Subject: Portable gas cutter for beam openings

We hire out site equipment to steel erectors and small shipyards. They often have to cut an H-shaped opening in a plate so that a rolled beam can pass through. By hand it comes out ragged. We need a portable template-tracing gas cutting machine that stands on the plate it cuts, and expect to take 300 a year.

The opening is 200 x 200 mm overall with limbs 28 mm wide, in steel plate from 6 to 25 mm thick. Openings from one template should agree within 1 mm. Travel speed must be adjustable without steps from 100 to 700 mm/min. The operator must be able to move the torch at least 25 mm up and down while it burns, and to get at the tip for lighting and cleaning without shifting the machine. We will add other shapes later, so templates must change quickly.

There is nowhere to clamp it. It must stay put when someone tugs a hose with 50 N, yet one person must be able to free it with no more than 80 N of hand force. One person carries it, so 16 kg at most, and without hoses it has to fit a locker 650 x 350 x 400 mm. The carrying handle must survive a 200 N sideways wrench.

Our sites have 110 V AC, and the machine may draw 20 W. Oxygen comes at 7 bar and propane at 0.5 bar, through hoses that fit M12 x 1.25 male threads, left-hand for the propane.

Hirers drop things, leave them in the rain and never clean them. Scale and spatter get everywhere. Our own workshop must be able to replace the drive motor, tips and valve seals with ordinary hand tools.

The designer's answer:

**What the H demands**

The torch must follow a 200 x 200 mm path with tight corners, repeat it within 1 mm, and do so on 20 W. I put the shoulder at the origin and the H's centre 255 mm out. The farthest corner of the path is then √(355² + 100²) = 369 mm away.

**Who steers the torch**

Two driven joints could steer it. At 369 mm, 1 mm of error is only 0.16°, backlash included, and every new shape would need programming. A follower beside the torch is simpler. But with the drive's 57 mm between follower and torch, 1° of play in the arm moves the cut by 1 mm.

So the roller sits round the torch, on the same axis. Play in the arm then drops out, and the cut's middle lies half a roller inside the template's edge. With a 24 mm roller, the template's window is 224 mm across and its limbs are 52 mm wide.

**An arm that only carries**

Crossed slides would need 200 mm of stroke each, open to scale. Two free hinges are easier to cover. The link is 190 mm long. The forearm is 195 mm long and set 22 mm aside, so that it folds closer beside the link. Reach is 190 + √(195² + 22²) = 386 mm, 17 mm more than the path needs.

The shoulder has two 6003 bearings 59 mm apart, and the elbow two 6900 bearings 25 mm apart. Forearm, head, torch and half the hoses weigh an estimated 3.4 kg. Even with all of it on the torch's axis, the elbow sees 33 N x 0.196 m = 6.5 N m, or 260 N a bearing, against a static rating of about 1.3 kN.

**Gripping the edge**

A pinch roller would need a track with two edges. Instead, a fixed 24 V, 8 W coil round the hollow spindle magnetises the roller, which clings to the steel template. Template changes then need only two M8 bolts.

I expect 11 to 25 N of hold. At 11 N and a friction of 0.2 the roller pulls with 2.2 N. At the H's far corners the arm is nearly straight, and each millimetre along the end of the limb turns the two joints by 0.026 rad in all. They may therefore drag with 2.2 N x 1 mm / 0.026 = 85 N mm each at most, hoses included, which makes this the first thing to measure.

**From 8000 rpm to walking pace**

A 6 W, 8000 rpm motor drives through a 250:1 planetary gearhead, then through gears of 17, 37 and 51 teeth. The total is 250 x 51/17 = 750:1, so the edge speed is 8000/750 x π x 24 = 804 mm/min. The gearhead alone would give 2400 mm/min. The idler also carries the drive across the 56.8 mm from motor to torch.

Torque is 7.2 mN m x 750 x 0.35 = 1.9 N m, far more than the grip can use. The roller slips before the motor stalls. The board regulates on the motor's back EMF, so no encoder sits near the flame.

**Standing without clamps**

Weight alone holds 137 N x 0.15 = 21 N against a 50 N tug. The rear foot therefore contains two ferrite ring magnets in a steel cup, estimated at 580 N on clean plate. They also hold when the power fails. A cam lever lifts the foot's outer edge by 6 mm, with an estimated 55 N at the grip. Two bent legs end in levelling bolts just outside the H.

The handle screws into the fixed shoulder shaft. A 200 N side pull acts 130 mm above the shaft's end. On the M12 root that is 26 N m / 94 mm³ = 277 MPa, if the nut gives no support. Normalised C45 yields at about 340 MPa. This leaves out the nut's preload and the twist of an off-centre pull.

**Height and lighting**

A rack and a 12-tooth pinion move the torch 30 mm, with a slit clamp for friction. For lighting, the whole head hinges up through 90°. A tension spring stretched from 53 to 68.8 mm pulls with 17 + 15.8 x 3.7 = 75 N. It holds the head down in work and passes over centre to hold it up. The roller must be in the middle of the H's near limb, with the torch raised, before the head is tilted.

**Gas path**

Oxygen divides to two needle valves, for cutting and preheat. Preheat oxygen draws propane in through an injector. Two brass tubes carry cutting oxygen and mixture down inside the barrel, which holds no gas itself. Tip seat, tubes and injector are brazed in the open, where every seam can be seen, then plug into the valve body on O-rings.

**Making 300 a year**

- The eight shaped bodies, such as base, link and head, are sand-cast in A356. Patterns suit this volume; the shapes need draft, rounded corners and machining stock.
- Valve body and fuel valve are forged brass, for dense walls round the gas.
- Template, legs, box and panel are laser-cut, and bent where needed. The template's edges are then broken, because raw ones would need gloves at every change: by 0.5 mm, but in the window by only 0.2 mm, which leaves the roller 5.95 of the plate's 6.35 mm to grip.
- Shafts, magnet parts and fittings are turned.
- Valve knobs are moulded in PA6.
- Gearmotor, bearings, tip, magnets, switches, transformer, and the hoses' tails and nuts are bought.

**Hoses and cable**

Hoses and head cable arch from the box to the torch, tied together at two places. Each hose is 660 mm long, and full reach takes 570 mm. The five-core cable is clipped at both ends and feeds motor, coil and earth. Motor and coil unplug under a cover on the gear case.

**Assembly and service**

Foot, legs, transformer and shaft go on the base, then box, panel and template. Spindle, coil, bearings and gear are built as a cartridge that drops into the head from above. Gear case, torch holder and torch follow. The finished arm is lowered onto the shaft and held there by the handle's nut; hoses and cable come last.

To reach the gearmotor, torch and torch holder come off, the head spring is unhooked, the coil is unplugged, and four screws free the gear case. Packing nuts give access to the needle seals. With the torch lifted out, one cross pin frees the brazed lance and its O-rings.

**Check against the brief**

- H opening: reach met, 386 mm for 369 mm; size missed by the kerf, which must be measured and taken off the window's widths; tracing all of it on the roller's thin grip to be tested.
- Plate of 6 to 25 mm: to be tested with the chosen tip.
- Agreement within 1 mm: to be tested.
- Speed: stepless by the panel's knob; top end met, 804 for 700 mm/min; steady running at 100 mm/min to be tested.
- Torch height: met, 30 mm for 25 mm.
- Access to the tip: met, with the head raised.
- Template change: met, two bolts. A shape whose path crosses the legs also needs them unbolted, and supports of its own.
- Hose tug of 50 N and release below 80 N: to be tested.
- Mass: met, 14 kg of 16 kg.
- Locker: met, about 569 x 300 x 331 mm in 650 x 350 x 400 mm, with the roller parked in the middle of the H's far limb. In the near limb the elbow sticks out beyond the template.
- Handle: not shown. The nut's torque must be set and all stresses combined; past 340 MPa the post needs a stronger steel.
- 110 V: met, by lamp, board and transformer. 20 W: to be tested.
- Gas threads: met, M12 x 1.25 male, left-hand for propane. Tightness at 7 bar and 0.5 bar: to be tested on each machine.
- Workshop repair: met for tips and valve seals, with spanners, screwdriver and pin punch; the motor change, with torch holder and gear case off, to be tested.
- 300 a year: not shown; hours and tooling cost per machine have to be worked out.
- Rain: missed; the panel, its fittings and the mains socket need seals, which the model lacks. Dirt and drops: to be tested.

Weak spots, all open but the last:

- The roller's grip is thin, as shown above. If the joints drag too much, softer hoses or a stronger magnet must follow.
- Switching off stops the roller but leaves the flame burning; there is no gas solenoid or emergency stop. The inlet block must get a quick hand shut-off for both gases, out of the flame's reach, and its pressure drop has to be worked out. The model that follows still lacks this and the earth lead below. Both needs are missed, and hold up its release.
- The head must be lowered by hand, because a drop would load the small elbow bearings. That shock must be worked out, and a buffer fitted if it exceeds their rating.
- The link, which carries nothing live, has no sure metal path to earth. Spatter could bare the head cable above it, so a flexible earth lead must join it to the base. Its route and slack round the shoulder's 220° of swing have to be worked out, and its drag counts towards the shoulder's 85 N mm.
- Copper washers on the fuel side restrict the machine to propane, which is what you supply.

design.py (build123d, millimetres) builds the pieces and their assembly, and ends with product, the parts list, where each made piece names the folder of its shop programs. Its other words: bodies: what moves as one, the first standing still; joins: how the copies of a body hold; joints: a tree, each at 0 in the pose drawn; after: joints that move first; holds_by: the pair that keeps a setting, or hand, or load; lifted: off the floor for this move; stops: copies that meet at the end of a range; couples: gears, screws, belts and cables; springs: their two ends; cables: drawn only; order: each copy with the way it comes from, and how far; show: about six seconds of the product at work; in_place: wound, tied or threaded where it sits; yearly: how many are made in a year; spec: the ratings, loads, sizes and flows of such a product; drives: what moves each axis; tools: tool points with their payload; unit: two parts of one bought reducer or screw. Part 1 of 4:

FILE: design.py
"""Portable template-tracing gas cutter: a magnetic roller round the torch drags a free two-link arm along a steel template.

The origin lies on the plate under the shoulder. Heights named ..._Z are measured from the plate.
Pieces of the head are drawn about the torch's axis, with +y along the arm tube.
"""

import math
from collections import namedtuple
from functools import cache

from build123d import *


UP, DOWN, RIGHT, LEFT, BACK, FRONT = (0, 0, 1), (0, 0, -1), (1, 0, 0), (-1, 0, 0), (0, 1, 0), (0, -1, 0)
COARSE = {2: 0.4, 3: 0.5, 4: 0.7, 5: 0.8, 6: 1, 8: 1.25, 10: 1.5, 12: 1.75}
CLEAR = {2: 2.2, 3: 3.4, 4: 4.5, 5: 5.5, 6: 6.6, 8: 9}
BEARINGS = {"6003": (17, 35, 10), "6900": (10, 22, 6), "6805": (25, 37, 7)}
DRAFT, STOCK, CAST_EDGE, BLEND = 1.3, 1.5, 1.5, 3  # sand castings: degrees, machining stock, radii of edges and of inside corners
EDGE, LEAD = 0.4, 0.5  # chamfers on turned edges and at the mouths of seats
PLAY, BRAZE_GAP, TIGHT = 0.04, 0.06, 0.03  # off a running shaft, off a brazed spigot, on a pressed one
RING_SEAT_D, RING_SHAFT_D, RING_SLIDE_D = BEARINGS["6805"][1], BEARINGS["6805"][0] + 0.01, BEARINGS["6805"][0] - 0.02  # H7, m5 and f6 for the spindle's rings
CORD, CORD_GROOVE_W, CORD_GROOVE, SEAL_LEAD = 1, 1.4, 0.8, 0.4  # O-rings, squeezed 20 %; their bores have a 30 degree lead-in that starts wider than the ring

# Arm
LINK_LENGTH, FOREARM_LENGTH, TUBE_OFFSET = 190, 195, 22
ROLLER_D = 24

# Template
PLATE_T, PAD_Z = 6.35, 61  # the plate in stock that is nearest to 6 mm
TEMPLATE_X, TEMPLATE_LENGTH, TEMPLATE_WIDTH = 100, 310, 300
WINDOW_SIZE, WINDOW_SLOT, WINDOW_R, WINDOW_NOSE_R = 224, 52, 13, 3
TEMPLATE_EDGE, WINDOW_EDGE = 0.5, 0.2  # chamfers; the roller grips the window's edge
WINDOW_X = TEMPLATE_X + TEMPLATE_LENGTH / 2
TONGUE_X, TONGUE_NARROW, TONGUE_WIDE = 25.5, 43, 69
LIGHTENING_X, LIGHTENING_NARROW, LIGHTENING_WIDE = 62, 14, 32
CORNER_INSET, CORNER_HOLE_D = 10, 7
TEMPLATE_BOLT_X, TEMPLATE_BOLT_Y, TEMPLATE_BOLT_HOLE_D = 49, 27, 8.5
TORCH_AT = (WINDOW_X - WINDOW_SIZE / 2 + WINDOW_SLOT - ROLLER_D / 2 - 0.02, WINDOW_SIZE / 2 - WINDOW_R)

# Base, foot and legs
DECK_Z, PAD_UNDER_Z, PAD_END_X, PAD_HALF, WAIST_X, WAIST_HALF = 67, 49, 66, 58, -15, 36
COLUMN_D, COLUMN_TOP_Z, SHAFT_FOOT_D = 49, 98.5, 20
LOCK_Z, LOCK_ANGLE, LOCK_FLAT, LOCK_FLAT_W = 87, 255, 8.5, 8.4
FOOT_X, FOOT_D, FOOT_H, FOOT_BOSS_D = -103, 90, 55, 66
FOOT_WALL, FOOT_ROOF, FOOT_SCREW_R = 7, 15, 24
RIM_LAND_D, POLE_FACE_D = 81, 50  # narrow pole faces crowd the flux: about 580 N on clean plate
MAGNET_D, MAGNET_BORE, MAGNET_T, POLE_D = 70, 32, 15, 64
CAM_Z, CAM_R, CAM_LIFT, CAM_IDLE, CAM_FLAT, CAM_SWING = 15, 13, 6, 1, 7, 90  # the release lever's cam prises the foot off the plate
LEVER_Y, LEVER_W, LEVER_KNEE, LEVER_LENGTH, LEVER_PLAY = -34, 14, 20, 110, 0.2  # from its pivot
PIVOT_D, PIVOT_AF, PIVOT_HEAD_H, PIVOT_SEAT, LEVER_STOP_D, LEVER_STOP_R = 10, 14, 4, 0.5, 6, 13
LEG_AT, LEG_ANGLE, LEG_LENGTH, LEG_SCREW_PITCH = (29, 32), 40, 142, 28
LEG_ROOT_W, LEG_TIP_W, LEG_HEEL, LEG_KNEE, LEG_ANKLE, LEG_TIP_Z, LEG_BEND_R = 24, 14, 10, 44, 116, 20, 8

# Control box
SHEET_T, SHEET_R, PANEL_T = 1.21, 1.5, 1.52
BOX_X, BOX_W, BOX_NEAR, BOX_FAR, BOX_TOP_Z, BOX_BROW, BOX_SLOPE = -93, 90, -50, 106, 215, -37, 20
BOX_SCREW_Z, BOX_SCREW_YS, LUG_W, LUG_T, LUG_H = 74, (-28, 84), 14, 9, 14
PANEL_W, PANEL_L, PANEL_START, PANEL_SCREW_W, PANEL_SCREW_L, WINDOW_W, WINDOW_L = 88, 149, 1.5, 76, 134, 64, 118
TOGGLES, DIAL, LAMP, FUSE = [(-19, -23), (19, -23)], (-10, 26), (24, 0), (20, 31)  # from the middle of the panel
TOGGLE_HOLE_D, DIAL_HOLE_D, LAMP_HOLE_D, FUSE_HOLE_D, TOGGLE_THROW = 6.2, 7.2, 8.2, 12.2, 14
DIAL_TICKS, DIAL_SWEEP, TICK_R, TICK_L = 11, 300, 16, 3
BOARD_Z, BOARD_PITCH_X, BOARD_PITCH_Z = 124, 62, 66
BOARD_W, BOARD_H, BOARD_T, BOARD_SPACER = 74, 78, 1.6, 12
GROMMET_X, GROMMET_Z, GROMMET_HOLE_D, CABLE_D = -63, 182, 10, 7
SOCKET_Z, SOCKET_HOLE_D, STUD_AT = 132, 20.2, (-12, 173)  # each end has a stud: for earth on the left, for the cable's clip on the right
CLIP_BORE, CLIP_T, CLIP_W = 6.4, 1, 8  # P-clips squeeze the head cable's sheath at both its ends
TRANSFORMER_Y, TRANSFORMER_PITCH, BASE_EARTH = 56, 68, (-60, 20)

# Shoulder and handle
HUB_D, HUB_LOW_Z, HUB_TOP_Z, HUB_CAP_T, HUB_SCREW_R, HUB_SCREW_ANGLE = 50, 100, 175, 5, 22, 60
HUB_LOBE_D, HUB_LOBE_L, LOBE_BLEND = 10, 20, 3.5
HUB_LIP, HUB_LIP_D, HUB_CORE_D, HUB_SPIGOT = 3, 31, 27, 3
CLAMP_SLEEVE_BORE, HUB_CAP_BORE = 12.1, 21  # the handle's post centres the sleeve, and the cap turns clear of it
SHOULDER_LOW_Z, SHOULDER_HIGH_Z = HUB_LOW_Z + HUB_LIP, HUB_TOP_Z - HUB_SPIGOT - 10
HANDLE_NUT_Z = HUB_TOP_Z + HUB_CAP_T + 0.5
HANDLE_D, HANDLE_Z, HANDLE_DROOP, HANDLE_BEND_R, HANDLE_ARM = 12, 301.5, 12, 40, 46
POST_LOW_Z, SADDLE_D, SADDLE_DEPTH, TOMMY_Z = 154, 15.875, 2, 201

# First link
LINK_W, FLANGE_T, WEB_T, LINK_ROOT_X, LINK_ROOT_TOP_Z, LINK_ROOT_LOW_Z = 36, 7, 6, 10, 171.5, 101.5
LINK_KNEE_X, RIB_T, RIB_W, FORK_TOP_Z, FORK_LOW_Z = 151, 6, 29, 143, 86
THROAT_X, THROAT_LOW_Z, THROAT_TOP_Z, THROAT_R, FORK_SEAT_D = 160, 95, 133, 7.5, 37
FORK_SEAT_TOP_Z, FORK_SEAT_LOW_Z = FORK_TOP_Z - 1.5, FORK_LOW_Z + 1

# Elbow, tube and bracket
TUBE_Z, TUBE_D, SPIGOT_D, COLLAR_D, TUBE_START, TUBE_LENGTH = 114, 30, 24, 32, 30, 50
KNUCKLE_H, KNUCKLE_HUB_R, KNUCKLE_LOBE_R, KNUCKLE_LOBE_Y = 36, 14, 16.5, 10
KNUCKLE_SPIGOT, BRACKET_SPIGOT, TUBE_SCREWS = 16, 32, (7, 29)
ELBOW_RING, ELBOW_LIP_D, CIRCLIP_D, CIRCLIP_T, FORK_BORE, SHIM_PROUD = 3.5, 18, 23, 1, 13, 0.3
ELBOW_LOW_Z, ELBOW_HIGH_Z = THROAT_LOW_Z + ELBOW_RING, THROAT_TOP_Z - ELBOW_RING - 6
TUBE_END_Y = TUBE_START + TUBE_LENGTH - FOREARM_LENGTH
HINGE_Y, HINGE_Z, HINGE_R, HINGE_PIN_D, BARREL_W, TILT = -92, 150, 10, 8, 27.8, 90
BRACKET_W, BRACKET_FACE_Y, BRACKET_BACK_Y, BRACKET_LOW_Z, BRACKET_TOP_Z = 26, -113, -106, 88, 145
POST_Y, POST_Z, LEVEL_Z = -107, 129, 93
STOP_Y, STOP_PROUD = -105.5, 9.95  # set 4 mm low, so that the raised head lies square on the screw and cannot bend it
SPRING_X, SPRING_D, SPRING_WIRE, SPRING_COILS, SPRING_FREE, SPRING_EYE = 32, 9, 1.4, 24, 53, 9
SPRING_TENSION = 17  # newtons, wound into the closed coils

# Roller drive
MODULE, PINION_TEETH, IDLER_TEETH, WHEEL_TEETH, BACKLASH, GEARHEAD_RATIO = 0.8, 17, 37, 51, 0.08, 250
IDLER_Y = -MODULE * (WHEEL_TEETH + IDLER_TEETH) / 2
MOTOR_Y = IDLER_Y - MODULE * (IDLER_TEETH + PINION_TEETH) / 2
GEAR_LOW_Z, GEAR_TOP_Z, IDLER_FLOOR_Z, PINION_FLOOR_Z, PINION_HUB_Z, IDLER_PIN_D = 150, 157, 149, 142.5, 143.5, 6
GEARHEAD_D, GEARHEAD_L, GEARHEAD_PILOT_D, GEARHEAD_PCD, MOTOR_D, MOTOR_L, MOTOR_SHAFT_D = 32, 38, 16, 26, 27.7, 42, 6
SPINDLE_D, SPINDLE_BORE, SPINDLE_LOW_Z, SPINDLE_TOP_Z, ROLLER_BORE, ROLLER_SPIGOT_D = 25, 20.5, 75, 157, 18, 22  # the nose clears a 12 mm template by 2
ROLLER_LOW_Z, ROLLER_TOP_Z, ROLLER_SCREW_Z, WHEEL_SCREW_Z, SCREW_FLAT_W = 57, 83.5, 78, 146.5, 4.4
SOLE_LOW_Z, SOLE_TOP_Z, SOLE_NOSE_D, LOW_BEARING_Z, HIGH_BEARING_Z = 80, 94, 40, 84.5, 135
SHELL_D, SHELL_BORE, SHELL_ROOF_Z, SHELL_TOP_Z, SHELL_SCREW_Z, COIL_LEAD_Z, COIL_CHEEK = 44, 40, 129, 142, 131.5, 122, 1.5
LEAD_SLOT_W, LEAD_GROOVE_D, LEAD_GROOVE = 4, 6.35, 1.6  # the way of the coil's leads down the shell and the sole plate

# Head
HEAD_W, HEAD_LOW_Z, HEAD_TOP_Z, HOUSING_D, HOUSING_LOW_Z, HOUSING_LIP = 48, 140, 160, 50, 81.5, 4
HEAD_RIB_Z, KNOCK_OUT_D = 128, 4
FORK_GAP, FORK_END_Y, FORK_R, HEEL_Y, HEEL_T, TOE_Y, TOE_LOW_Z, TOE_TOP_Z = 28, -77, 4.5, -85, 8, -104, 88, 100
CASE_D, CASE_TOP_Z, CASE_FRONT_Y, CASE_BACK_Y, COVER_T = 50, 204, -84, -24, 5
CASE_BORE, CASE_FLOOR_Z = 38, 166
CASE_SCREW_X, CASE_SCREW_YS, SPRING_POST_Z, CASE_BOSS_D, SCALLOP_D = 19, (-79.5, -31), 164.5, 9, 9.5
MOTOR_PLATE_T, CAP_FLANGE_D, CAP_FLANGE_T, CAP_D, CAP_TOP_Z, CAP_WALL, CAP_SCREW_R = 3.5, 51, 4, 39, 263, 3.3, 23
CAP_LOW_Z = CASE_TOP_Z + MOTOR_PLATE_T
TERMINAL_X, TERMINAL_Y, TERMINAL_W, TERMINAL_DEPTH = -43, -37.5, 26, 19
TERMINAL_Z, TERMINAL_PITCH_Y, TERMINAL_PITCH_Z, CABLE_IN = 182, 17, 35, (-31.2, -35.3)
HEAD_CLIP_Z, MOTOR_LEAD_Z, HEAD_EARTH_Z = 189.5, 181, 173.5
HOLDER_D, HOLDER_TOP_Z, HOLDER_SCREW, HOLDER_SPIGOT, HOLDER_BORE = 29, 200, 18.5, 1.8, 20.06
EAR_W, EAR_Y, EAR_Z, SLIT_W, SLIT_LOW_Z, STOP_Z, STOP_X = 14, 18.5, 195, 1.5, 186, 173, -15.5
SLIT_SAW_D, SLIT_SAW_Y = 40, 28.5

# Torch lift
LIFT_MODULE, LIFT_TEETH, LIFT_SHIFT, LIFT_DOWN, LIFT_UP, LIFT_Z = 0.8, 12, 0.3, 5, 25, 189
RACK_W, RACK_BASE_Y, RACK_PITCH_Y, RACK_LOW_Z, RACK_TOP_Z, RACK_PITCH = 6, -9.3, -13, 162.5, 213, math.pi * LIFT_MODULE
RACK_SCREW_ZS = [LIFT_Z + teeth * RACK_PITCH for teeth in (4.5, 7.5)]
LIFT_Y = RACK_PITCH_Y - LIFT_MODULE * (LIFT_TEETH / 2 + LIFT_SHIFT)
LIFT_BOSS_D, LIFT_BOSS_X, LIFT_BACK_X, LIFT_FACE, LIFT_SHAFT_D, BUSH_AF = 21, 20, -11, 8, 6, 15
WHEEL_D, WHEEL_HUB_D, WHEEL_HUB_X, WHEEL_BACK_X, WHEEL_FRONT_X, WHEEL_PIN_X, WHEEL_FLUTES = 38, 13, 24.5, 43, 54, 29, 6

# Torch
BARREL_D, BARREL_BORE, BARREL_SLIM_D, BARREL_LOW_Z, BARREL_STEP_Z, BARREL_TOP_Z = 20, 14, 17, 60, 92, 236
TIP_Z, SEAT_LOW_Z, SEAT_PIN_Z, SEAT_TOP_Z, SEAT_BORE = 8, 46, 71, 78, 14.5
GAS_TUBE_D, OXYGEN_BORE, MIXING_BORE, OXYGEN_X, MIXING_X, TUBE_LAP = 5, 2, 3, 4, -3.3, 4  # two tubes side by side in the barrel
BODY_LOW_Z, BODY_TOP_Z, BODY_D, GAS_COLUMN_X, GAS_COLUMN_D, VALVE_BOSS_D = 230, 270, 26, 10, 15, 14
CUTTING_Z, CUTTING_SEAT, PREHEAT_Z, PREHEAT_SEAT, VALVE_ANGLE = 245, 8.5, 256, 4, 53
FUEL_Z, FUEL_SEAT, FUEL_ANGLE, FUEL_TOP_Z, FUEL_SPIGOT_D, FUEL_NECK_D, FUEL_BALL_D = 283, 1.5, 70, 295, 10, 13.5, 17
INJECTOR_D, INJECTOR_LOW_Z, INJECTOR_WAIST_Z, INJECTOR_TOP_Z, MIXER_Z, FUEL_ROOM_Z = 7, 226, 241.5, 252.5, 243.5, 247
JET_D, JET_L, THROAT_D, THROAT_L, RISER_D, LOW_SEAL_Z, HIGH_SEAL_Z = 0.6, 3, 2, 8.5, 2.8, 239, 250
VALVE_DEPTH, SEAT_D, GLAND_AF, NEEDLE_PITCH, NEEDLE_LIFT, NEEDLE_LAND_D = 14, 2.5, 12, 0.75, 2, 5  # from the seat outward
KNOB_SEAT, KNOB_FACE, STEM_D, KNOB_TIGHT = 29.5, 36, 4.5, 0.05  # the stem is knurled, which raises it 0.2 more
GASKET_T, GASKET_D, GLAND_SEAT_D, PACKING_D, PACKING_L = 1, 13.5, 18, 8.3, 3
KNOB_D, KNOB_H, KNOB_WALL, KNOB_FLUTES = 25, 9, 1.8, 10
SOCKET_D, SOCKET_DEPTH, PASSAGE_D, PLUG_D, HOSE_D, NUT_AF = 9, 4, 3.5, 4, 11.5, 15

# Inlet block
BLOCK_XS, BLOCK_FACE_Y, BLOCK_LOW_Z, BLOCK_TOP_Z = (-137, -85), -66, 195, 213
INLET_XS, INLET_Z, OUTLET_Y, BLOCK_SCREW_XS = (-129, -103), 203, -57, (-116, -90)
INLET_AF, INLET_THREAD, INLET_NECK, INLET_END = 14, 6, 5, 15
DUST_CAP_D, DUST_CAP_RIM_D, DUST_CAP_L, DUST_CAP_WALL = 15, 19.5, 10.5, 1.2


# ---------------------------------------------------------------- features

# A set of like holes. kind: drill, flat (flat-bottomed), ream, seal (reamed for an O-ring), bore, tap or sink (countersunk); at: their mouths.
Holes = namedtuple("Holes", "kind d depth at way through pitch", defaults=(DOWN, False, None))
# A turned piece: (diameter, z) from below, outside and inside; threads as (male, diameter, pitch, z of the start, z of the end).
Turned = namedtuple("Turned", "outside inside threads", defaults=((), ()))
BASED = (Align.CENTER, Align.CENTER, Align.MIN)


def polar(r, degrees, centre=(0, 0)):
    return centre[0] + r * math.cos(math.radians(degrees)), centre[1] + r * math.sin(math.radians(degrees))


def circle_of(r, count, start, z, centre=(0, 0)):
    return [(*polar(r, start + 360 * k / count, centre), z) for k in range(count)]


def facing(at, way):
    """A place whose z points along way."""
    return Location(Plane(at, z_dir=way))


def rod(d, length, at, way=UP, mode=Mode.ADD):
    with Locations(facing(at, way)):
        Cylinder(d / 2, length, align=BASED, mode=mode)


def block(xs, ys, zs, mode=Mode.ADD):
    with Locations((min(xs), min(ys), min(zs))):
        Box(abs(xs[1] - xs[0]), abs(ys[1] - ys[0]), abs(zs[1] - zs[0]), align=Align.MIN, mode=mode)


def outline(plane, *corners):
    """A polygon; a third number rounds that corner."""
    with BuildSketch(plane) as sketch:
        Polygon(*[c[:2] for c in corners], align=None)
        for c in corners:
            if len(c) > 2:
                fillet(sketch.vertices().sort_by_distance(c[:2])[0], c[2])
    return sketch.sketch


def oblong(plane, us, vs, r=0):
    return outline(plane, *[(u, v, r) if r else (u, v) for u, v in ((us[0], vs[0]), (us[1], vs[0]), (us[1], vs[1]), (us[0], vs[1]))])


def disc(plane, d, at=(0, 0)):
    with BuildSketch(plane) as sketch:
        with Locations(at):
            Circle(d / 2)
    return sketch.sketch


def lobed(z, d, lobe_d, screws):
    """A round flange with a blended lobe at each screw."""
    with BuildSketch(Plane.XY.offset(z)) as sketch:
        Circle(d / 2)
        with Locations(*[at[:2] for at in screws]):
            Circle(lobe_d / 2)
        on_lobe = lambda v: any(abs(math.dist((v.X, v.Y), at[:2]) - lobe_d / 2) < 1e-3 for at in screws)
        fillet([v for v in sketch.vertices() if on_lobe(v) and abs(math.hypot(v.X, v.Y) - d / 2) < 1e-3], LOBE_BLEND)
    return sketch.sketch


def hexagon(af, z):
    with BuildSketch(Plane.XY.offset(z)) as sketch:
        RegularPolygon(af / 2, 6, major_radius=False)
    return sketch.sketch


def drafted(sketch, amount, both=False, edge=CAST_EDGE, draft=DRAFT):
    """A cast body that narrows away from the parting, with rounded far edges."""
    face = sketch.faces()[0]
    parting = Plane(face.center(), z_dir=face.normal_at() * amount)
    with BuildPart() as body:
        extrude(face, amount)
        walls = body.faces().sort_by(Axis(parting.origin, parting.z_dir))[1:-1]
        add(body.solid().draft(walls, parting, draft), mode=Mode.REPLACE)
        if edge:
            fillet(body.faces().sort_by(Axis(parting.origin, parting.z_dir))[-1].edges(), edge)
        if both:
            mirror(about=parting)
    return body.part


def boss(d, length, at, way, edge=CAST_EDGE):
    """A round cast boss that lies in the parting, with drafted ends."""
    cone = d / 2 * math.tan(math.radians(2 * DRAFT))
    with BuildPart() as body:
        revolve(outline(Plane.XZ, (0, -cone), (d / 2, 0, edge), (d / 2, length, edge), (0, length + cone)))
    return facing(at, way) * body.part


def inside_corner(part, near):
    """The run of inside edges that passes nearest to a point."""
    beside = {}
    for face in part.faces():
        for edge in face.edges():
            beside.setdefault(edge, []).append(face)
    normals = {edge: [face.normal_at(edge @ 0.5) for face in faces] for edge, faces in beside.items() if len(faces) == 2}
    hollow = [edge for edge, (a, b) in normals.items() if a.dot(b) < 0.9 and part.is_inside(edge @ 0.5 + (a - b).normalized() * 0.2 + (a + b).normalized() * 0.01)]
    run = [min(hollow, key=lambda edge: edge.distance_to(near))]
    for edge in run:
        run += [other for other in hollow if other not in run and any((edge @ s - other @ t).length < 1e-3 for s in (0, 1) for t in (0, 1))]
    return run


def tap_drill(holes):
    """Diameter and depth of the hole that the tap cuts into."""
    pitch = holes.pitch or COARSE[holes.d]
    return math.ceil(round((holes.d - pitch) * 10, 3)) / 10, holes.depth + (0 if holes.through else 2.5 * pitch)


def cutter(holes):
    """One of these holes as a solid, along +z from its mouth; a seat has a lead-in, a blind hole the drill's point."""
    r, depth, over = holes.d / 2, holes.depth, 0.01
    side = [(r, -over), (r, depth)]
    if holes.kind in ("ream", "bore"):
        side = [(r + LEAD + over, -over), (r, LEAD), (r, depth)]
    if holes.kind == "seal":
        side = [(r + SEAL_LEAD, -over), (r, SEAL_LEAD / math.tan(math.radians(30))), (r, depth)]
    if holes.kind == "sink":
        head = 2.24 * math.floor(holes.d - 0.3) / 2
        side = [(head + over, -over), (r, head - r), (r, depth)]
    if holes.kind == "tap" and not holes.through:
        core, deep = tap_drill(holes)
        side += [(core / 2, depth), (core / 2, deep)]
    if holes.kind in ("ream", "seal") and not holes.through:
        side += [(r - 0.1, depth), (r - 0.1, depth + 1)]
    point = 0 if holes.through or holes.kind in ("flat", "bore") else 0.6 * side[-1][0]
    with BuildPart() as tool:
        revolve(outline(Plane.XZ, (0, -over), *side, (0, side[-1][1] + point)))
    return tool.part


def drill(*sets):
    add([facing(at, holes.way) * cutter(holes) for holes in sets for at in holes.at], mode=Mode.SUBTRACT)


def steps(z, *lengths):
    """Points from z upward through (diameter, z of its end), or for a cone (diameter, diameter, z of its end)."""
    points = []
    for *ds, end in lengths:
        points += [p for p in ((ds[0], z), (ds[-1], end)) if not points or p != points[-1]]
        z = end
    return points


def male(d, pitch, tip, shoulder):
    """The steps of an outside thread, with its chamfer and its relief at the shoulder."""
    root, lead, relief = d - 1.4 * pitch, 0.7 * pitch, 1.6 * pitch
    if tip < shoulder:
        return (root, d, tip + lead), (d, shoulder - relief), (root, shoulder)
    return (root, shoulder + relief), (d, tip - lead), (d, root, tip)


def sealed(bore, z, top):
    """The steps of a spigot that slides into a bore, with the groove for its O-ring at z."""
    d = bore - BRAZE_GAP
    return (d, z - CORD_GROOVE_W / 2), (bore - 2 * CORD_GROOVE, z + CORD_GROOVE_W / 2), (d, top)


def half_section(piece):
    """Outside and inside of a turned piece as (diameter, z), with the open edges chamfered."""
    inside = piece.inside or [(0, piece.outside[0][1]), (0, piece.outside[-1][1])]
    sides = []
    for points, other, sign in ((piece.outside, inside, 1), (inside, piece.outside, -1)):
        ring, side = [(other[0][0], points[0][1]), *points, (other[-1][0], points[-1][1])], []
        for k, (d, z) in enumerate(points):
            before, after = ring[k], ring[k + 2]
            low = before[1] == z and after[0] == d and all(sign * (d - p[0]) > 0 for p in ring[:k + 1])
            high = after[1] == z and before[0] == d and all(sign * (d - p[0]) > 0 for p in ring[k + 2:])
            face, wall = (before, after) if low else (after, before)
            c = min(EDGE, abs(d - face[0]) / 6, abs(wall[1] - z) / 3)
            mouth = sign > 0 or d > 4 and z in (points[0][1], points[-1][1])
            if d and (low or high) and mouth and c > 0.14:
                c = math.floor(c * 20 + 1e-6) / 20
                side += [(d - 2 * sign * c, z), (d, z + c)] if low else [(d, z - c), (d - 2 * sign * c, z)]
            else:
                side.append((d, z))
        sides.append(side)
    return sides


def profile(piece):
    outside, inside = half_section(piece)
    points = [(d / 2, z) for d, z in outside + inside[::-1]]
    axis = [p for p in points if p[0] == 0]
    return outline(Plane.XZ, *[p for p in dict.fromkeys(points) if p[0] or p in (axis[0], axis[-1])])


def bush(d, bore, low, high):
    return Turned(steps(low, (d, high)), steps(low, (bore, high)) if bore else ())


def piloted(d, bore, pilot, low, high):
    """An inner spacer whose middle keeps it within the shaft's lead-in, and runs clear of the outer one."""
    return Turned(steps(low, (d, low + 3), (pilot, high - 3), (d, high)), steps(low, (bore, high)))


def gear(module, teeth, z, shift=0):
    """Involute teeth at 20 degrees, one of them on +x."""
    pitch, angle = module * teeth / 2, math.radians(20)
    base, tip, root = pitch * math.cos(angle), pitch + module * (1 + shift), pitch - module * (1.25 - shift)
    roll = lambda r: math.tan(a := math.acos(min(base / r, 1))) - a
    half = lambda r: math.degrees((module * (math.pi / 2 + 2 * shift * math.tan(angle)) - BACKLASH) / (2 * pitch) + roll(pitch) - roll(r))
    start = max(base, root)
    edges = []
    for k in range(teeth):
        at = lambda r, side, n=k: (*polar(r, 360 * n / teeth + side * half(r)), z)
        for side in (-1, 1):
            edges.append(Edge.make_three_point_arc(at(start, side), at((start + tip) / 2, side), at(tip, side)))
            edges += [Edge.make_line(at(root, side), at(start, side))] if start > root else []
        edges += [Edge.make_line(at(tip, -1), at(tip, 1)), Edge.make_line(at(root, 1), at(root, -1, k + 1))]
    return Face(Wire(edges))


def arm_angles(x, y):
    """The link's angle from +x and the tube's angle from the link, for the torch at (x, y)."""
    reach = math.hypot(FOREARM_LENGTH, TUBE_OFFSET)
    bend = math.acos((x * x + y * y - LINK_LENGTH ** 2 - reach ** 2) / (2 * LINK_LENGTH * reach))
    link = math.atan2(y, x) - math.atan2(reach * math.sin(bend), LINK_LENGTH + reach * math.cos(bend))
    return math.degrees(link), math.degrees(bend + math.atan2(TUBE_OFFSET, FOREARM_LENGTH))


# ---------------------------------------------------------------- castings and forgings

BOX_XS = (BOX_X - BOX_W / 2, BOX_X + BOX_W / 2)
LUG_XS = (BOX_XS[0] + SHEET_T, BOX_XS[1] - SHEET_T)
LEG_SCREWS = [(x, side * y, PAD_Z) for side in (-1, 1) for x, y in (LEG_AT, polar(LEG_SCREW_PITCH, LEG_ANGLE, LEG_AT))]
TEMPLATE_BOLTS = [(TEMPLATE_BOLT_X, side * TEMPLATE_BOLT_Y, PAD_Z) for side in (-1, 1)]
LOCK_WAY = (*polar(-1, LOCK_ANGLE), 0)
BASE_SHAFT_BORE = Holes("bore", SHAFT_FOOT_D, COLUMN_TOP_Z - PAD_UNDER_Z, [(0, 0, COLUMN_TOP_Z)], DOWN, True)
BASE_TEMPLATE_TAPS = Holes("tap", 8, PAD_Z - PAD_UNDER_Z, TEMPLATE_BOLTS, DOWN, True)
BASE_LEG_TAPS = Holes("tap", 6, PAD_Z - PAD_UNDER_Z, LEG_SCREWS, DOWN, True)
BASE_FOOT_HOLES = Holes("drill", CLEAR[6], DECK_Z - FOOT_H, circle_of(FOOT_SCREW_R, 3, 0, DECK_Z, (FOOT_X, 0)), DOWN, True)
BASE_TRANSFORMER_TAPS = Holes("tap", 4, DECK_Z - PAD_Z, [(BOX_X + side * TRANSFORMER_PITCH / 2, TRANSFORMER_Y, DECK_Z) for side in (-1, 1)], DOWN, True)
BASE_EARTH_TAP = Holes("tap", 4, DECK_Z - PAD_Z, [(*BASE_EARTH, DECK_Z)], DOWN, True)
BASE_BOX_TAPS = [Holes("tap", 4, LUG_T + 1, [(x, y, BOX_SCREW_Z) for y in BOX_SCREW_YS], way, True) for x, way in zip(LUG_XS, (RIGHT, LEFT))]
BASE_LOCK_TAP = Holes("tap", 8, COLUMN_D / 2 - 6, [(*polar(COLUMN_D / 2, LOCK_ANGLE), LOCK_Z)], LOCK_WAY, True)


@cache
def base_casting():
    parting, step = Plane.XY.offset(PAD_Z), TONGUE_X - 0.5
    front = lambda side: [(BOX_XS[1], side * -BOX_NEAR), (WAIST_X, side * (WAIST_HALF - 3), 55), (step + STOCK, side * (TONGUE_NARROW + 2))]
    with BuildPart() as base:
        add(drafted(outline(parting, (BOX_XS[0], BOX_NEAR, 8), *front(-1), *front(1)[:0:-1], (BOX_XS[1], -BOX_NEAR, 8), (BOX_XS[1], BOX_FAR, 3),
                            (BOX_XS[0], BOX_FAR, 8)), DECK_Z - PAD_Z, edge=1))
        pad = outline(parting, (-COLUMN_D / 2 - 3, -20, 12), (step - 2, -TONGUE_NARROW, 20), (38, -PAD_HALF, 12), (PAD_END_X, -PAD_HALF, 3),
                      (PAD_END_X, PAD_HALF, 3), (38, PAD_HALF, 12), (step - 2, TONGUE_NARROW, 20), (-COLUMN_D / 2 - 3, 20, 12))
        add(drafted(pad, PAD_UNDER_Z - STOCK - PAD_Z, edge=1))
        add(drafted(pad, STOCK, edge=0))
        add(drafted(disc(parting, FOOT_BOSS_D, (FOOT_X, 0)), FOOT_H - STOCK - PAD_Z, edge=1))
        add(drafted(oblong(parting, (FOOT_X + 20, -10), (-14, 14), 3), FOOT_H + 1 - PAD_Z))
        add(drafted(disc(Plane.XY.offset(DECK_Z - 2), COLUMN_D), COLUMN_TOP_Z + STOCK - DECK_Z + 2, edge=1, draft=1))
        add(drafted(oblong(Plane.XY.offset(DECK_Z - 2), (BOX_XS[1] + BLEND + 1, -18), (-13, 13), 2), 6))
        fillet(inside_corner(base.solid(), (0, -COLUMN_D / 2, DECK_Z)), BLEND)
        for x, side in zip(LUG_XS, (1, -1)):
            for y in BOX_SCREW_YS:
                add(drafted(oblong(Plane.XY.offset(DECK_Z - 2), sorted((x - 0.8 * side, x + LUG_T * side)), (y - LUG_W / 2, y + LUG_W / 2), 2), LUG_H + 2, edge=1))
    return base.part


def make_base():
    with BuildPart() as base:
        add(base_casting())
        block((-40, 80), (-70, 70), (PAD_UNDER_Z - 5, PAD_UNDER_Z), Mode.SUBTRACT)
        rod(FOOT_BOSS_D + 4, 4, (FOOT_X, 0, FOOT_H), DOWN, Mode.SUBTRACT)
        block((TONGUE_X - 0.5, 80), (-70, 70), (PAD_Z, DECK_Z + 5), Mode.SUBTRACT)
        rod(COLUMN_D + 4, 5, (0, 0, COLUMN_TOP_Z), UP, Mode.SUBTRACT)
        for x, side in zip(LUG_XS, (1, -1)):
            for y in BOX_SCREW_YS:
                block((x, x - 2 * side), (y - LUG_W, y + LUG_W), (DECK_Z, DECK_Z + LUG_H + 1), Mode.SUBTRACT)
        drill(BASE_SHAFT_BORE, BASE_TEMPLATE_TAPS, BASE_LEG_TAPS, BASE_FOOT_HOLES, BASE_TRANSFORMER_TAPS, BASE_EARTH_TAP, *BASE_BOX_TAPS, BASE_LOCK_TAP)
    return base.part


HUB_SCREWS, HUB_BLANK_D = circle_of(HUB_SCREW_R, 3, HUB_SCREW_ANGLE, HUB_TOP_Z), 2 * HUB_SCREW_R + HUB_LOBE_D + 1
LINK_SEAT = Holes("bore", BEARINGS["6003"][1], HUB_TOP_Z - SHOULDER_LOW_Z, [(0, 0, HUB_TOP_Z)])
LINK_LIP = Holes("flat", HUB_LIP_D, HUB_TOP_Z - HUB_LOW_Z, [(0, 0, HUB_TOP_Z)], DOWN, True)
LINK_CAP_TAPS = Holes("tap", 3, 7, HUB_SCREWS)
LINK_PIN_BORE = Holes("ream", FORK_BORE, FORK_SEAT_TOP_Z - FORK_LOW_Z, [(LINK_LENGTH, 0, FORK_SEAT_TOP_Z)], DOWN, True)
LINK_TOP_SEAT = Holes("flat", FORK_SEAT_D, FORK_TOP_Z - FORK_SEAT_TOP_Z, [(LINK_LENGTH, 0, FORK_TOP_Z)])
LINK_LOW_SEAT = Holes("flat", 22, FORK_SEAT_LOW_Z - FORK_LOW_Z, [(LINK_LENGTH, 0, FORK_LOW_Z)], UP)


@cache
def link_casting():
    half, nose, root, rib_end = LINK_W / 2, LINK_LENGTH + LINK_W / 2 + 2, LINK_ROOT_X, LINK_KNEE_X + RIB_T
    top = [(root, LINK_ROOT_TOP_Z), (LINK_KNEE_X, FORK_TOP_Z), (nose, FORK_TOP_Z), (nose, THROAT_TOP_Z - STOCK), (rib_end + 2, THROAT_TOP_Z - STOCK, 10),
           (LINK_KNEE_X - 5, FORK_TOP_Z - FLANGE_T + 1, 10), (root, LINK_ROOT_TOP_Z - FLANGE_T)]
    low = [(root, LINK_ROOT_LOW_Z), (LINK_KNEE_X, FORK_LOW_Z, 100), (nose, FORK_LOW_Z), (nose, THROAT_LOW_Z + STOCK), (rib_end + 2, THROAT_LOW_Z + STOCK, 10),
           (LINK_KNEE_X - 5, FORK_LOW_Z + FLANGE_T + 1, 10), (root, LINK_ROOT_LOW_Z + FLANGE_T)]
    with BuildPart() as link:
        for flange in (top, low):
            add(drafted(outline(Plane.XZ, *flange), half, both=True))
        extrude(outline(Plane.XY, (0, -half - 1), (LINK_LENGTH + half, -half - 1, half + 0.9), (LINK_LENGTH + half, half + 1, half + 0.9), (0, half + 1)),
                HUB_TOP_Z, mode=Mode.INTERSECT)
        extrude(outline(Plane.XZ, (root, LINK_ROOT_LOW_Z + 3), (LINK_KNEE_X + 2, FORK_LOW_Z + 3), (LINK_KNEE_X + 2, FORK_TOP_Z - 4), (root, LINK_ROOT_TOP_Z - 3)),
                WEB_T / 2, both=True)
        add(drafted(oblong(Plane.XZ, (LINK_KNEE_X, rib_end), (FORK_LOW_Z + 3, FORK_TOP_Z - 4)), RIB_W / 2, both=True))
        add(boss(HUB_D, HUB_TOP_Z - HUB_LOW_Z + 2 * STOCK, (0, 0, HUB_LOW_Z - STOCK), UP))
        fillet(inside_corner(link.solid(), (LINK_KNEE_X, WEB_T / 2, TUBE_Z)), BLEND)
        for x, y, z in HUB_SCREWS:
            add(boss(HUB_LOBE_D, HUB_LOBE_L + STOCK - 0.3, (x, y, z - HUB_LOBE_L), UP, 1))
    return link.part


def make_link():
    with BuildPart() as link:
        add(link_casting())
        rod(HUB_BLANK_D, 5, (0, 0, HUB_TOP_Z), UP, Mode.SUBTRACT)
        rod(HUB_D + 1, 5, (0, 0, HUB_LOW_Z), DOWN, Mode.SUBTRACT)
        extrude(oblong(Plane.XZ, (THROAT_X, LINK_LENGTH + LINK_W), (THROAT_LOW_Z, THROAT_TOP_Z), THROAT_R), LINK_W, both=True, mode=Mode.SUBTRACT)
        drill(LINK_LIP, LINK_SEAT, LINK_CAP_TAPS, LINK_TOP_SEAT, LINK_LOW_SEAT, LINK_PIN_BORE)
    return link.part


KNUCKLE_LOW_Z = TUBE_Z - KNUCKLE_H / 2
KNUCKLE_SEAT = Holes("bore", BEARINGS["6900"][1], ELBOW_HIGH_Z + 6 - KNUCKLE_LOW_Z, [(0, 0, KNUCKLE_LOW_Z)], UP)
KNUCKLE_LIP = Holes("drill", ELBOW_LIP_D, KNUCKLE_H, [(0, 0, KNUCKLE_LOW_Z)], UP, True)
KNUCKLE_TUBE_TAP = Holes("tap", 4, 9, [(TUBE_OFFSET + SPIGOT_D / 2, TUBE_START + TUBE_SCREWS[0], TUBE_Z)], LEFT)


@cache
def knuckle_casting():
    lobe = (TUBE_OFFSET, KNUCKLE_LOBE_Y)
    along, spread = math.degrees(math.atan2(lobe[1], lobe[0])), math.degrees(math.acos((KNUCKLE_HUB_R - KNUCKLE_LOBE_R) / math.hypot(*lobe)))
    with BuildPart() as knuckle:
        with BuildSketch(Plane.XY.offset(TUBE_Z), mode=Mode.PRIVATE) as plan:
            with BuildLine():
                hub = CenterArc((0, 0), KNUCKLE_HUB_R, along + spread, 360 - 2 * spread)
                end = CenterArc(lobe, KNUCKLE_LOBE_R, along - spread, 2 * spread)
                Line(hub @ 1, end @ 0)
                Line(end @ 1, hub @ 0)
            make_face()
        add(drafted(plan.sketch, KNUCKLE_H / 2, both=True))
        add(boss(COLLAR_D - 1, TUBE_START + STOCK - KNUCKLE_LOBE_Y - 3, (TUBE_OFFSET, KNUCKLE_LOBE_Y + 3, TUBE_Z), BACK, 1))
        fillet(inside_corner(knuckle.solid(), (TUBE_OFFSET, KNUCKLE_LOBE_Y + KNUCKLE_LOBE_R, TUBE_Z + COLLAR_D / 2)), BLEND)
        add(boss(SPIGOT_D + 2 * STOCK, KNUCKLE_SPIGOT + STOCK, (TUBE_OFFSET, TUBE_START, TUBE_Z), BACK, 1))
    return knuckle.part


def spigot(at, way, length):
    """Turns the cast stub at the shoulder to a chamfered spigot for the arm tube."""
    r, out = (SPIGOT_D - PLAY) / 2, COLLAR_D / 2 + 1
    with BuildPart() as chips:
        revolve(outline(Plane.XZ, (r, 0), (out, 0), (out, length + 4), (0, length + 4), (0, length), (r - LEAD, length), (r, length - LEAD)))
    return facing(at, way) * chips.part


def make_knuckle():
    with BuildPart() as knuckle:
        add(knuckle_casting())
        add(spigot((TUBE_OFFSET, TUBE_START, TUBE_Z), BACK, KNUCKLE_SPIGOT), mode=Mode.SUBTRACT)
        drill(KNUCKLE_LIP, KNUCKLE_SEAT, KNUCKLE_TUBE_TAP)
        rod(CIRCLIP_D, CIRCLIP_T + 0.1, (0, 0, ELBOW_LOW_Z), DOWN, Mode.SUBTRACT)  # groove for a DIN 472 circlip
    return knuckle.part


BRACKET_BOSS_X = BRACKET_W / 2 + 2
BRACKET_PIN_BORE = Holes("ream", HINGE_PIN_D, BARREL_W, [(BARREL_W / 2, HINGE_Y, HINGE_Z)], LEFT, True)
BRACKET_PIN_TAP = Holes("tap", 4, HINGE_R - 2, [(0, HINGE_Y, HINGE_Z + HINGE_R)], DOWN, True)
BRACKET_STOP_TAP = Holes("tap", 4, 11.5, [(0, STOP_Y, BRACKET_TOP_Z)])
BRACKET_POST_TAP = Holes("tap", 5, 12, [(BRACKET_BOSS_X, POST_Y, POST_Z)], LEFT)
BRACKET_TUBE_TAP = Holes("tap", 4, 9, [(SPIGOT_D / 2, TUBE_END_Y - TUBE_LENGTH + TUBE_SCREWS[1], TUBE_Z)], LEFT)
BRACKET_LEVEL_TAP = Holes("tap", 4, BRACKET_BACK_Y - BRACKET_FACE_Y, [(0, BRACKET_FACE_Y, LEVEL_Z)], BACK, True)


@cache
def bracket_casting():
    side = outline(Plane.YZ, (BRACKET_FACE_Y, BRACKET_LOW_Z, 2.5), (BRACKET_BACK_Y, BRACKET_LOW_Z, 2.5), (BRACKET_BACK_Y, TOE_TOP_Z + 2, 3),
                   (BRACKET_BACK_Y + 4, TUBE_Z - 4, 6),
                   (BRACKET_BACK_Y + 4, POST_Z - 5, 12), (HINGE_Y + 3, HINGE_Z - 13, 6), (HINGE_Y + 3, BRACKET_TOP_Z), (BRACKET_FACE_Y, BRACKET_TOP_Z, 2.5))
    with BuildPart() as bracket:
        add(drafted(side, BRACKET_W / 2, both=True))
        add(drafted(disc(Plane.YZ, 2 * HINGE_R, (HINGE_Y, HINGE_Z)), BARREL_W / 2 + STOCK, both=True, edge=1, draft=1))
        add(drafted(disc(Plane.YZ.offset(BRACKET_W / 2 - 3), 10, (POST_Y, POST_Z)), 5, edge=1))
        add(boss(COLLAR_D - 1, 6 + STOCK, (0, TUBE_END_Y + 6, TUBE_Z), FRONT, 1))
        fillet(inside_corner(bracket.solid(), (0, BRACKET_FACE_Y, TUBE_Z + COLLAR_D / 2)), 2)
        add(boss(SPIGOT_D + 2 * STOCK, BRACKET_SPIGOT + STOCK, (0, TUBE_END_Y, TUBE_Z), FRONT, 1))
    return bracket.part


def make_bracket():
    with BuildPart() as bracket:
        add(bracket_casting())
        add(spigot((0, TUBE_END_Y, TUBE_Z), FRONT, BRACKET_SPIGOT), mode=Mode.SUBTRACT)
        for side in (-1, 1):
            rod(2 * HINGE_R + 2, 3, (side * BARREL_W / 2, HINGE_Y, HINGE_Z), (side, 0, 0), Mode.SUBTRACT)
        drill(BRACKET_PIN_BORE, BRACKET_PIN_TAP, BRACKET_STOP_TAP, BRACKET_POST_TAP, BRACKET_TUBE_TAP, BRACKET_LEVEL_TAP)
    return bracket.part


CASE_SCREWS = [(side * CASE_SCREW_X, y) for y in CASE_SCREW_YS for side in (-1, 1)]
HOLDER_SCREWS = [(HOLDER_SCREW, HOLDER_SCREW), (-HOLDER_SCREW, HOLDER_SCREW), (-HOLDER_SCREW, -HOLDER_SCREW)]
DOWELS = [(side * CASE_SCREW_X, MOTOR_Y - 8, HEAD_TOP_Z) for side in (-1, 1)]
IDLER_POCKET_D, PINION_POCKET_D = MODULE * (IDLER_TEETH + 2) + 1.8, MODULE * (PINION_TEETH + 2) + 2.8
HEAD_SHELL_BORE = Holes("bore", SHELL_D, HEAD_TOP_Z - HOUSING_LOW_Z - HOUSING_LIP, [(0, 0, HEAD_TOP_Z)])
HEAD_LIP = Holes("flat", SOLE_NOSE_D + 0.5, HEAD_TOP_Z - HOUSING_LOW_Z + 2, [(0, 0, HEAD_TOP_Z)], DOWN, True)
HEAD_IDLER_BORE = Holes("ream", IDLER_PIN_D, 10, [(0, IDLER_Y, IDLER_FLOOR_Z)])
HEAD_KNOCK_OUT = Holes("drill", KNOCK_OUT_D, IDLER_FLOOR_Z - HEAD_RIB_Z, HEAD_IDLER_BORE.at, DOWN, True)  # a punch drives the idler's pin out
HEAD_DOWEL_HOLES = Holes("ream", 3, 5, DOWELS)
HEAD_CASE_TAPS = Holes("tap", 3, 7, [(*p, HEAD_TOP_Z) for p in CASE_SCREWS])
HEAD_HOLDER_TAPS = Holes("tap", 4, 7, [(*p, HEAD_TOP_Z) for p in HOLDER_SCREWS])
HEAD_PIN_BORE = Holes("ream", HINGE_PIN_D, HEAD_W, [(-HEAD_W / 2, HINGE_Y, HINGE_Z)], RIGHT, True)
HEAD_SHELL_HOLE = Holes("drill", CLEAR[3], 5, [(-HOUSING_D / 2, 0, SHELL_SCREW_Z)], RIGHT, True)
HEAD_LEAD_HOLE = Holes("drill", 6, 5, [(-HOUSING_D / 2, 0, COIL_LEAD_Z)], RIGHT, True)


@cache
def head_casting():
    top, back, half = HEAD_TOP_Z + STOCK + 0.5, HOLDER_SCREW + 6, HEAD_W / 2
    deck = outline(Plane.YZ, (HINGE_Y - HINGE_R, HEAD_LOW_Z, HINGE_R - 0.2), (-8, HEAD_LOW_Z, 10), (2, HEAD_LOW_Z + 7, 10), (back + 2, HEAD_LOW_Z + 7),
                   (back + 2, top), (HINGE_Y + 7, top, 6), (HINGE_Y + 3, HEAD_TOP_Z, 6), (HINGE_Y - HINGE_R, HEAD_TOP_Z, HINGE_R - 0.2))
    heel = outline(Plane.YZ, (TOE_Y, TOE_LOW_Z, 2.5), (HEEL_Y + HEEL_T, TOE_LOW_Z, 18), (HEEL_Y + HEEL_T, HEAD_LOW_Z - 16, 20), (FORK_END_Y + 8, HEAD_LOW_Z - 2),
                   (FORK_END_Y + 8, HEAD_LOW_Z + 4), (HEEL_Y, HEAD_LOW_Z + 4), (HEEL_Y, TOE_TOP_Z, 8), (TOE_Y, TOE_TOP_Z - 2, 2.5))
    with BuildPart() as head:
        add(drafted(deck, half, both=True))
        extrude(outline(Plane.XY, (-half - 1, HINGE_Y - 20), (half + 1, HINGE_Y - 20), (half + 1, back - 1, 7), (0, back), (-half - 1, back - 1, 7)), top + 1,
                mode=Mode.INTERSECT)
        add(drafted(heel, BRACKET_W / 2, both=True))
        add(drafted(oblong(Plane.YZ, (HEEL_Y + 4, -20), (HEAD_RIB_Z, HEAD_LOW_Z + 3)), 4, both=True))
        add(boss(HOUSING_D, top - HOUSING_LOW_Z, (0, 0, HOUSING_LOW_Z), UP, 2.5))
        fillet(inside_corner(head.solid(), (0, -HOUSING_D / 2, HEAD_RIB_Z)), 1.2)
    return head.part


def make_head_body():
    with BuildPart() as head:
        add(head_casting())
        block((-30, 30), (HINGE_Y - 20, 30), (HEAD_TOP_Z, HEAD_TOP_Z + 6), Mode.SUBTRACT)
        extrude(oblong(Plane.XY.offset(HEAD_LOW_Z - 1), (-FORK_GAP / 2, FORK_GAP / 2), (HINGE_Y - 20, FORK_END_Y), FORK_R), 30, mode=Mode.SUBTRACT)
        rod(IDLER_POCKET_D, 15, (0, IDLER_Y, IDLER_FLOOR_Z), UP, Mode.SUBTRACT)
        rod(PINION_POCKET_D, 20, (0, MOTOR_Y, PINION_FLOOR_Z), UP, Mode.SUBTRACT)
        drill(HEAD_LIP, HEAD_SHELL_BORE, HEAD_IDLER_BORE, HEAD_KNOCK_OUT, HEAD_DOWEL_HOLES, HEAD_CASE_TAPS, HEAD_HOLDER_TAPS, HEAD_PIN_BORE,
              HEAD_SHELL_HOLE, HEAD_LEAD_HOLE)
    return head.part


MOTOR_AT = (0, MOTOR_Y)
CAP_SCREWS = circle_of(CAP_SCREW_R, 3, 90, CASE_TOP_Z, MOTOR_AT)
TERMINAL_SCREWS = [(TERMINAL_X, TERMINAL_Y + a * TERMINAL_PITCH_Y / 2, TERMINAL_Z + b * TERMINAL_PITCH_Z / 2) for a in (-1, 1) for b in (-1, 1)]
TERMINAL_ROOM = ((TERMINAL_Y - 10, TERMINAL_Y + 10), (TERMINAL_Z - 13, TERMINAL_Z + 13))
SPRING_BOSS_X, TERMINAL_FLOOR_X = CASE_D / 2 + 2, TERMINAL_X + TERMINAL_DEPTH - 3

CLIP_R = CLIP_BORE / 2 + CLIP_T
clip_reach = lambda screw: CLIP_R + screw + 1  # from the screw to the cable
CASE_ROOM = Holes("flat", CASE_BORE, CASE_TOP_Z - CASE_FLOOR_Z, [(*MOTOR_AT, CASE_TOP_Z)])
CASE_PILOT = Holes("bore", GEARHEAD_PILOT_D, CASE_FLOOR_Z - HEAD_TOP_Z, [(*MOTOR_AT, HEAD_TOP_Z)], UP, True)
CASE_GEARHEAD_HOLES = Holes("sink", CLEAR[3], CASE_FLOOR_Z - HEAD_TOP_Z, circle_of(GEARHEAD_PCD / 2, 4, 45, HEAD_TOP_Z, MOTOR_AT), UP, True)
CASE_DOWEL_HOLES = Holes("ream", 3.03, 3.5, DOWELS, UP)  # the case slips over the ISO 2338 dowels, which stay in the head
CASE_FLANGE_HOLES = Holes("drill", CLEAR[3], COVER_T, [(*p, HEAD_TOP_Z) for p in CASE_SCREWS], UP, True)
CASE_CAP_TAPS = Holes("tap", 3, 8.5, CAP_SCREWS)
CASE_COVER_TAPS = Holes("tap", 3, 6, TERMINAL_SCREWS, RIGHT)
CASE_SPRING_TAP = Holes("tap", 4, 6, [(SPRING_BOSS_X, MOTOR_Y, SPRING_POST_Z)], LEFT)
CASE_CABLE_HOLE = Holes("flat", GROMMET_HOLE_D, 10.5, [(*CABLE_IN, CASE_TOP_Z)])
CASE_WIRE_HOLE = Holes("drill", 4, 17, [(TERMINAL_FLOOR_X, TERMINAL_Y - 6, MOTOR_LEAD_Z)], RIGHT, True)
CASE_EARTH_TAP = Holes("tap", 3, 6, [(TERMINAL_FLOOR_X, TERMINAL_Y - 5.5, HEAD_EARTH_Z)], RIGHT)
CASE_CLIP_TAP = Holes("tap", 3, 7, [(TERMINAL_FLOOR_X, CABLE_IN[1] - clip_reach(3), HEAD_CLIP_Z)], RIGHT)
CASE_LEAD_HOLE = Holes("drill", 6, 11, [(TERMINAL_X + TERMINAL_DEPTH / 2, TERMINAL_Y, HEAD_TOP_Z)], UP, True)
CASE_SCALLOPS = Holes("flat", SCALLOP_D, CASE_TOP_Z - HEAD_TOP_Z - COVER_T, [(*p, CASE_TOP_Z) for p in CASE_SCREWS[:2]])  # room for a straight driver


@cache
def case_casting():
    parting, high = Plane.XY.offset(HEAD_TOP_Z - STOCK), CASE_TOP_Z - HEAD_TOP_Z + 2 * STOCK + 0.9
    with BuildPart() as case:
        add(drafted(disc(parting, CASE_D + 1.5, MOTOR_AT), high, edge=1, draft=1))
        for x, y, _ in CAP_SCREWS:  # the bosses run down to the flange, so that the pattern draws
            add(drafted(disc(parting, CASE_BOSS_D + 1, (x, y)), high - 0.3, edge=1, draft=1))
        add(drafted(oblong(parting, (TERMINAL_X - STOCK - 0.5, TERMINAL_X + TERMINAL_DEPTH + 0.7), (TERMINAL_Y - TERMINAL_W / 2 - 0.7, CASE_BACK_Y - 0.3), 2.5),
                    high - 0.6, edge=1, draft=1))
        add(drafted(oblong(parting, (TERMINAL_X + TERMINAL_DEPTH - 4, -12), (TERMINAL_Y - 13.4, TERMINAL_Y - 1)), high - 0.9, edge=0, draft=1))
        add(drafted(oblong(parting, (-HEAD_W / 2, HEAD_W / 2), (CASE_FRONT_Y, CASE_BACK_Y - 0.5), 4), COVER_T + STOCK, edge=1))
        add(drafted(oblong(parting, (CASE_D / 2 - 4, SPRING_BOSS_X), (MOTOR_Y - 5.5, MOTOR_Y + 5.5), 2.5), SPRING_POST_Z + 5 - HEAD_TOP_Z + STOCK, edge=2))
        add(drafted(disc(Plane.XY.offset(CASE_TOP_Z + 3), CASE_BORE - 2 * STOCK, MOTOR_AT), CASE_FLOOR_Z + STOCK - CASE_TOP_Z - 3, edge=3, draft=2),
            mode=Mode.SUBTRACT)
    return case.part


def make_gear_case():
    with BuildPart() as case:
        add(case_casting())
        block((TERMINAL_X, 40), (-100, 0), (HEAD_TOP_Z, CASE_TOP_Z), Mode.INTERSECT)
        extrude(oblong(Plane.YZ.offset(TERMINAL_X), *TERMINAL_ROOM, 3.5), TERMINAL_DEPTH - 3, mode=Mode.SUBTRACT)
        drill(CASE_ROOM, CASE_PILOT, CASE_GEARHEAD_HOLES, CASE_DOWEL_HOLES, CASE_FLANGE_HOLES, CASE_CAP_TAPS, CASE_COVER_TAPS, CASE_SPRING_TAP, CASE_CABLE_HOLE,
              CASE_WIRE_HOLE, CASE_EARTH_TAP, CASE_CLIP_TAP, CASE_LEAD_HOLE, CASE_SCALLOPS)
    return case.part


CAP_HOLES = Holes("drill", CLEAR[3], CAP_FLANGE_T, circle_of(CAP_SCREW_R, 3, 90, CAP_LOW_Z), UP, True)


def cap_room():
    return drafted(disc(Plane.XY.offset(CAP_LOW_Z - STOCK), CAP_D + 0.5 - 2 * CAP_WALL), CAP_TOP_Z - CAP_LOW_Z + STOCK - CAP_WALL, edge=2, draft=1)


@cache
def cap_casting():
    parting, high = Plane.XY.offset(CAP_LOW_Z - STOCK), CAP_TOP_Z - CAP_LOW_Z + STOCK
    with BuildPart() as cap:
        add(drafted(disc(parting, CAP_D + 0.5), high, edge=3, draft=1))
        add(drafted(lobed(CAP_LOW_Z - STOCK, CAP_FLANGE_D, CASE_BOSS_D, CAP_HOLES.at), CAP_FLANGE_T + STOCK, edge=0.8))
        fillet(inside_corner(cap.solid(), (CAP_D / 2, 0, CAP_LOW_Z + CAP_FLANGE_T)), 0.4)
    return cap.part


def make_motor_cap():
    with BuildPart() as cap:
        add(cap_casting())
        add(cap_room(), mode=Mode.SUBTRACT)
        rod(CAP_FLANGE_D + CASE_BOSS_D, 3, (0, 0, CAP_LOW_Z), DOWN, Mode.SUBTRACT)
        drill(CAP_HOLES)
    return cap.part


HOLDER_TORCH_BORE = Holes("bore", HOLDER_BORE, HOLDER_TOP_Z - HEAD_TOP_Z + HOLDER_SPIGOT + 1, [(0, 0, HEAD_TOP_Z - HOLDER_SPIGOT)], UP, True)
HOLDER_FLANGE_HOLES = Holes("drill", CLEAR[4], COVER_T + 1, [(*p, HEAD_TOP_Z) for p in HOLDER_SCREWS], UP, True)
HOLDER_PINION_ROOM = Holes("flat", 13, LIFT_BOSS_X + LIFT_FACE / 2 + 0.2, [(LIFT_BOSS_X, LIFT_Y, LIFT_Z)], LEFT)
HOLDER_BUSH_TAP = Holes("tap", 14, 10, [(LIFT_BOSS_X, LIFT_Y, LIFT_Z)], LEFT, False, 1)
HOLDER_JOURNAL = Holes("ream", LIFT_SHAFT_D, -LIFT_BACK_X - LIFT_FACE / 2, [(-LIFT_FACE / 2 - 0.2, LIFT_Y, LIFT_Z)], LEFT, True)
HOLDER_CLAMP_TAP = Holes("tap", 4, EAR_W, [(-EAR_W / 2, EAR_Y, EAR_Z)], RIGHT, True)
HOLDER_CLAMP_HOLE = Holes("drill", CLEAR[4], EAR_W / 2, [(-EAR_W / 2, EAR_Y, EAR_Z)], RIGHT)
HOLDER_STOP_TAP = Holes("tap", 4, 8, [(STOP_X, 0, STOP_Z)], RIGHT, True)
RACK_WAY_W, RACK_WAY_Y = RACK_W + 0.3, RACK_PITCH_Y - LIFT_MODULE - 0.4


@cache
def holder_casting():
    low, half, back = HEAD_TOP_Z - HOLDER_SPIGOT - STOCK - 0.4, HEAD_W / 2, HOLDER_SCREW + 6
    with BuildPart() as holder:
        add(drafted(oblong(Plane.YZ, (CASE_BACK_Y + 0.3, back + 2), (low, HEAD_TOP_Z + COVER_T + 0.4)), half, both=True, edge=1, draft=1))
        extrude(outline(Plane.XY, (-half - 1, -40), (half + 1, -40), (half + 1, back - 1, 7), (0, back), (-half - 1, back - 1, 7)), HOLDER_TOP_Z,
                mode=Mode.INTERSECT)
        add(boss(HOLDER_D, HOLDER_TOP_Z - HEAD_TOP_Z, (0, 0, HEAD_TOP_Z), UP))
        fillet(inside_corner(holder.solid(), (0, HOLDER_D / 2, HEAD_TOP_Z + COVER_T)), 2)
        add(drafted(oblong(Plane.YZ, (RACK_WAY_Y - 4, -5), (HEAD_TOP_Z + 2, HOLDER_TOP_Z - 0.5), 2), RACK_W / 2 + 4, both=True))
        lift = disc(Plane.YZ, LIFT_BOSS_D, (LIFT_Y, LIFT_Z))
        add(drafted(lift, LIFT_BOSS_X + STOCK, edge=1, draft=1))
        add(drafted(lift, LIFT_BACK_X, draft=1))
        add(drafted(oblong(Plane.YZ, (8, EAR_Y + 5), (EAR_Z - 5, EAR_Z + 4.6), 3), EAR_W / 2, both=True, edge=1))
        add(drafted(disc(Plane.YZ.offset(-11), 10, (0, STOP_Z)), STOP_X + 11, edge=0.5))
    return holder.part


def make_torch_holder():
    with BuildPart() as holder:
        add(holder_casting())
        block((-30, 30), (-30, 30), (HEAD_TOP_Z - 6, HEAD_TOP_Z), Mode.SUBTRACT)
        rod(SHELL_D - PLAY, HOLDER_SPIGOT, (0, 0, HEAD_TOP_Z), DOWN)
        rod(LIFT_BOSS_D + 2, 3, (LIFT_BOSS_X, LIFT_Y, LIFT_Z), RIGHT, Mode.SUBTRACT)
        block((-RACK_WAY_W / 2, RACK_WAY_W / 2), (RACK_WAY_Y, 0), (HEAD_TOP_Z - 6, HOLDER_TOP_Z + 3), Mode.SUBTRACT)
        block((-SLIT_W / 2, SLIT_W / 2), (0, 30), (SLIT_LOW_Z, HOLDER_TOP_Z + 3), Mode.SUBTRACT)
        rod(SLIT_SAW_D, SLIT_W, (-SLIT_W / 2, SLIT_SAW_Y, SLIT_LOW_Z), RIGHT, Mode.SUBTRACT)
        drill(HOLDER_TORCH_BORE, HOLDER_FLANGE_HOLES, HOLDER_PINION_ROOM, HOLDER_BUSH_TAP, HOLDER_JOURNAL, HOLDER_CLAMP_TAP, HOLDER_CLAMP_HOLE, HOLDER_STOP_TAP)
    return holder.part


def valve_holes(seat, way, beyond):
    """The chamber, thread and seat of a needle valve; way points out along its stem."""
    mouth, inward = [tuple(Vector(seat) + Vector(way) * VALVE_DEPTH)], tuple(-Vector(way))
    return [Holes("flat", 9, VALVE_DEPTH, mouth, inward), Holes("tap", 10, 6.5, mouth, inward, False, 1), Holes("drill", SEAT_D, beyond, [tuple(seat)], inward)]


VALVE_WAY, CROSS_WAY = (*polar(1, VALVE_ANGLE), 0), (*polar(1, VALVE_ANGLE - 90), 0)
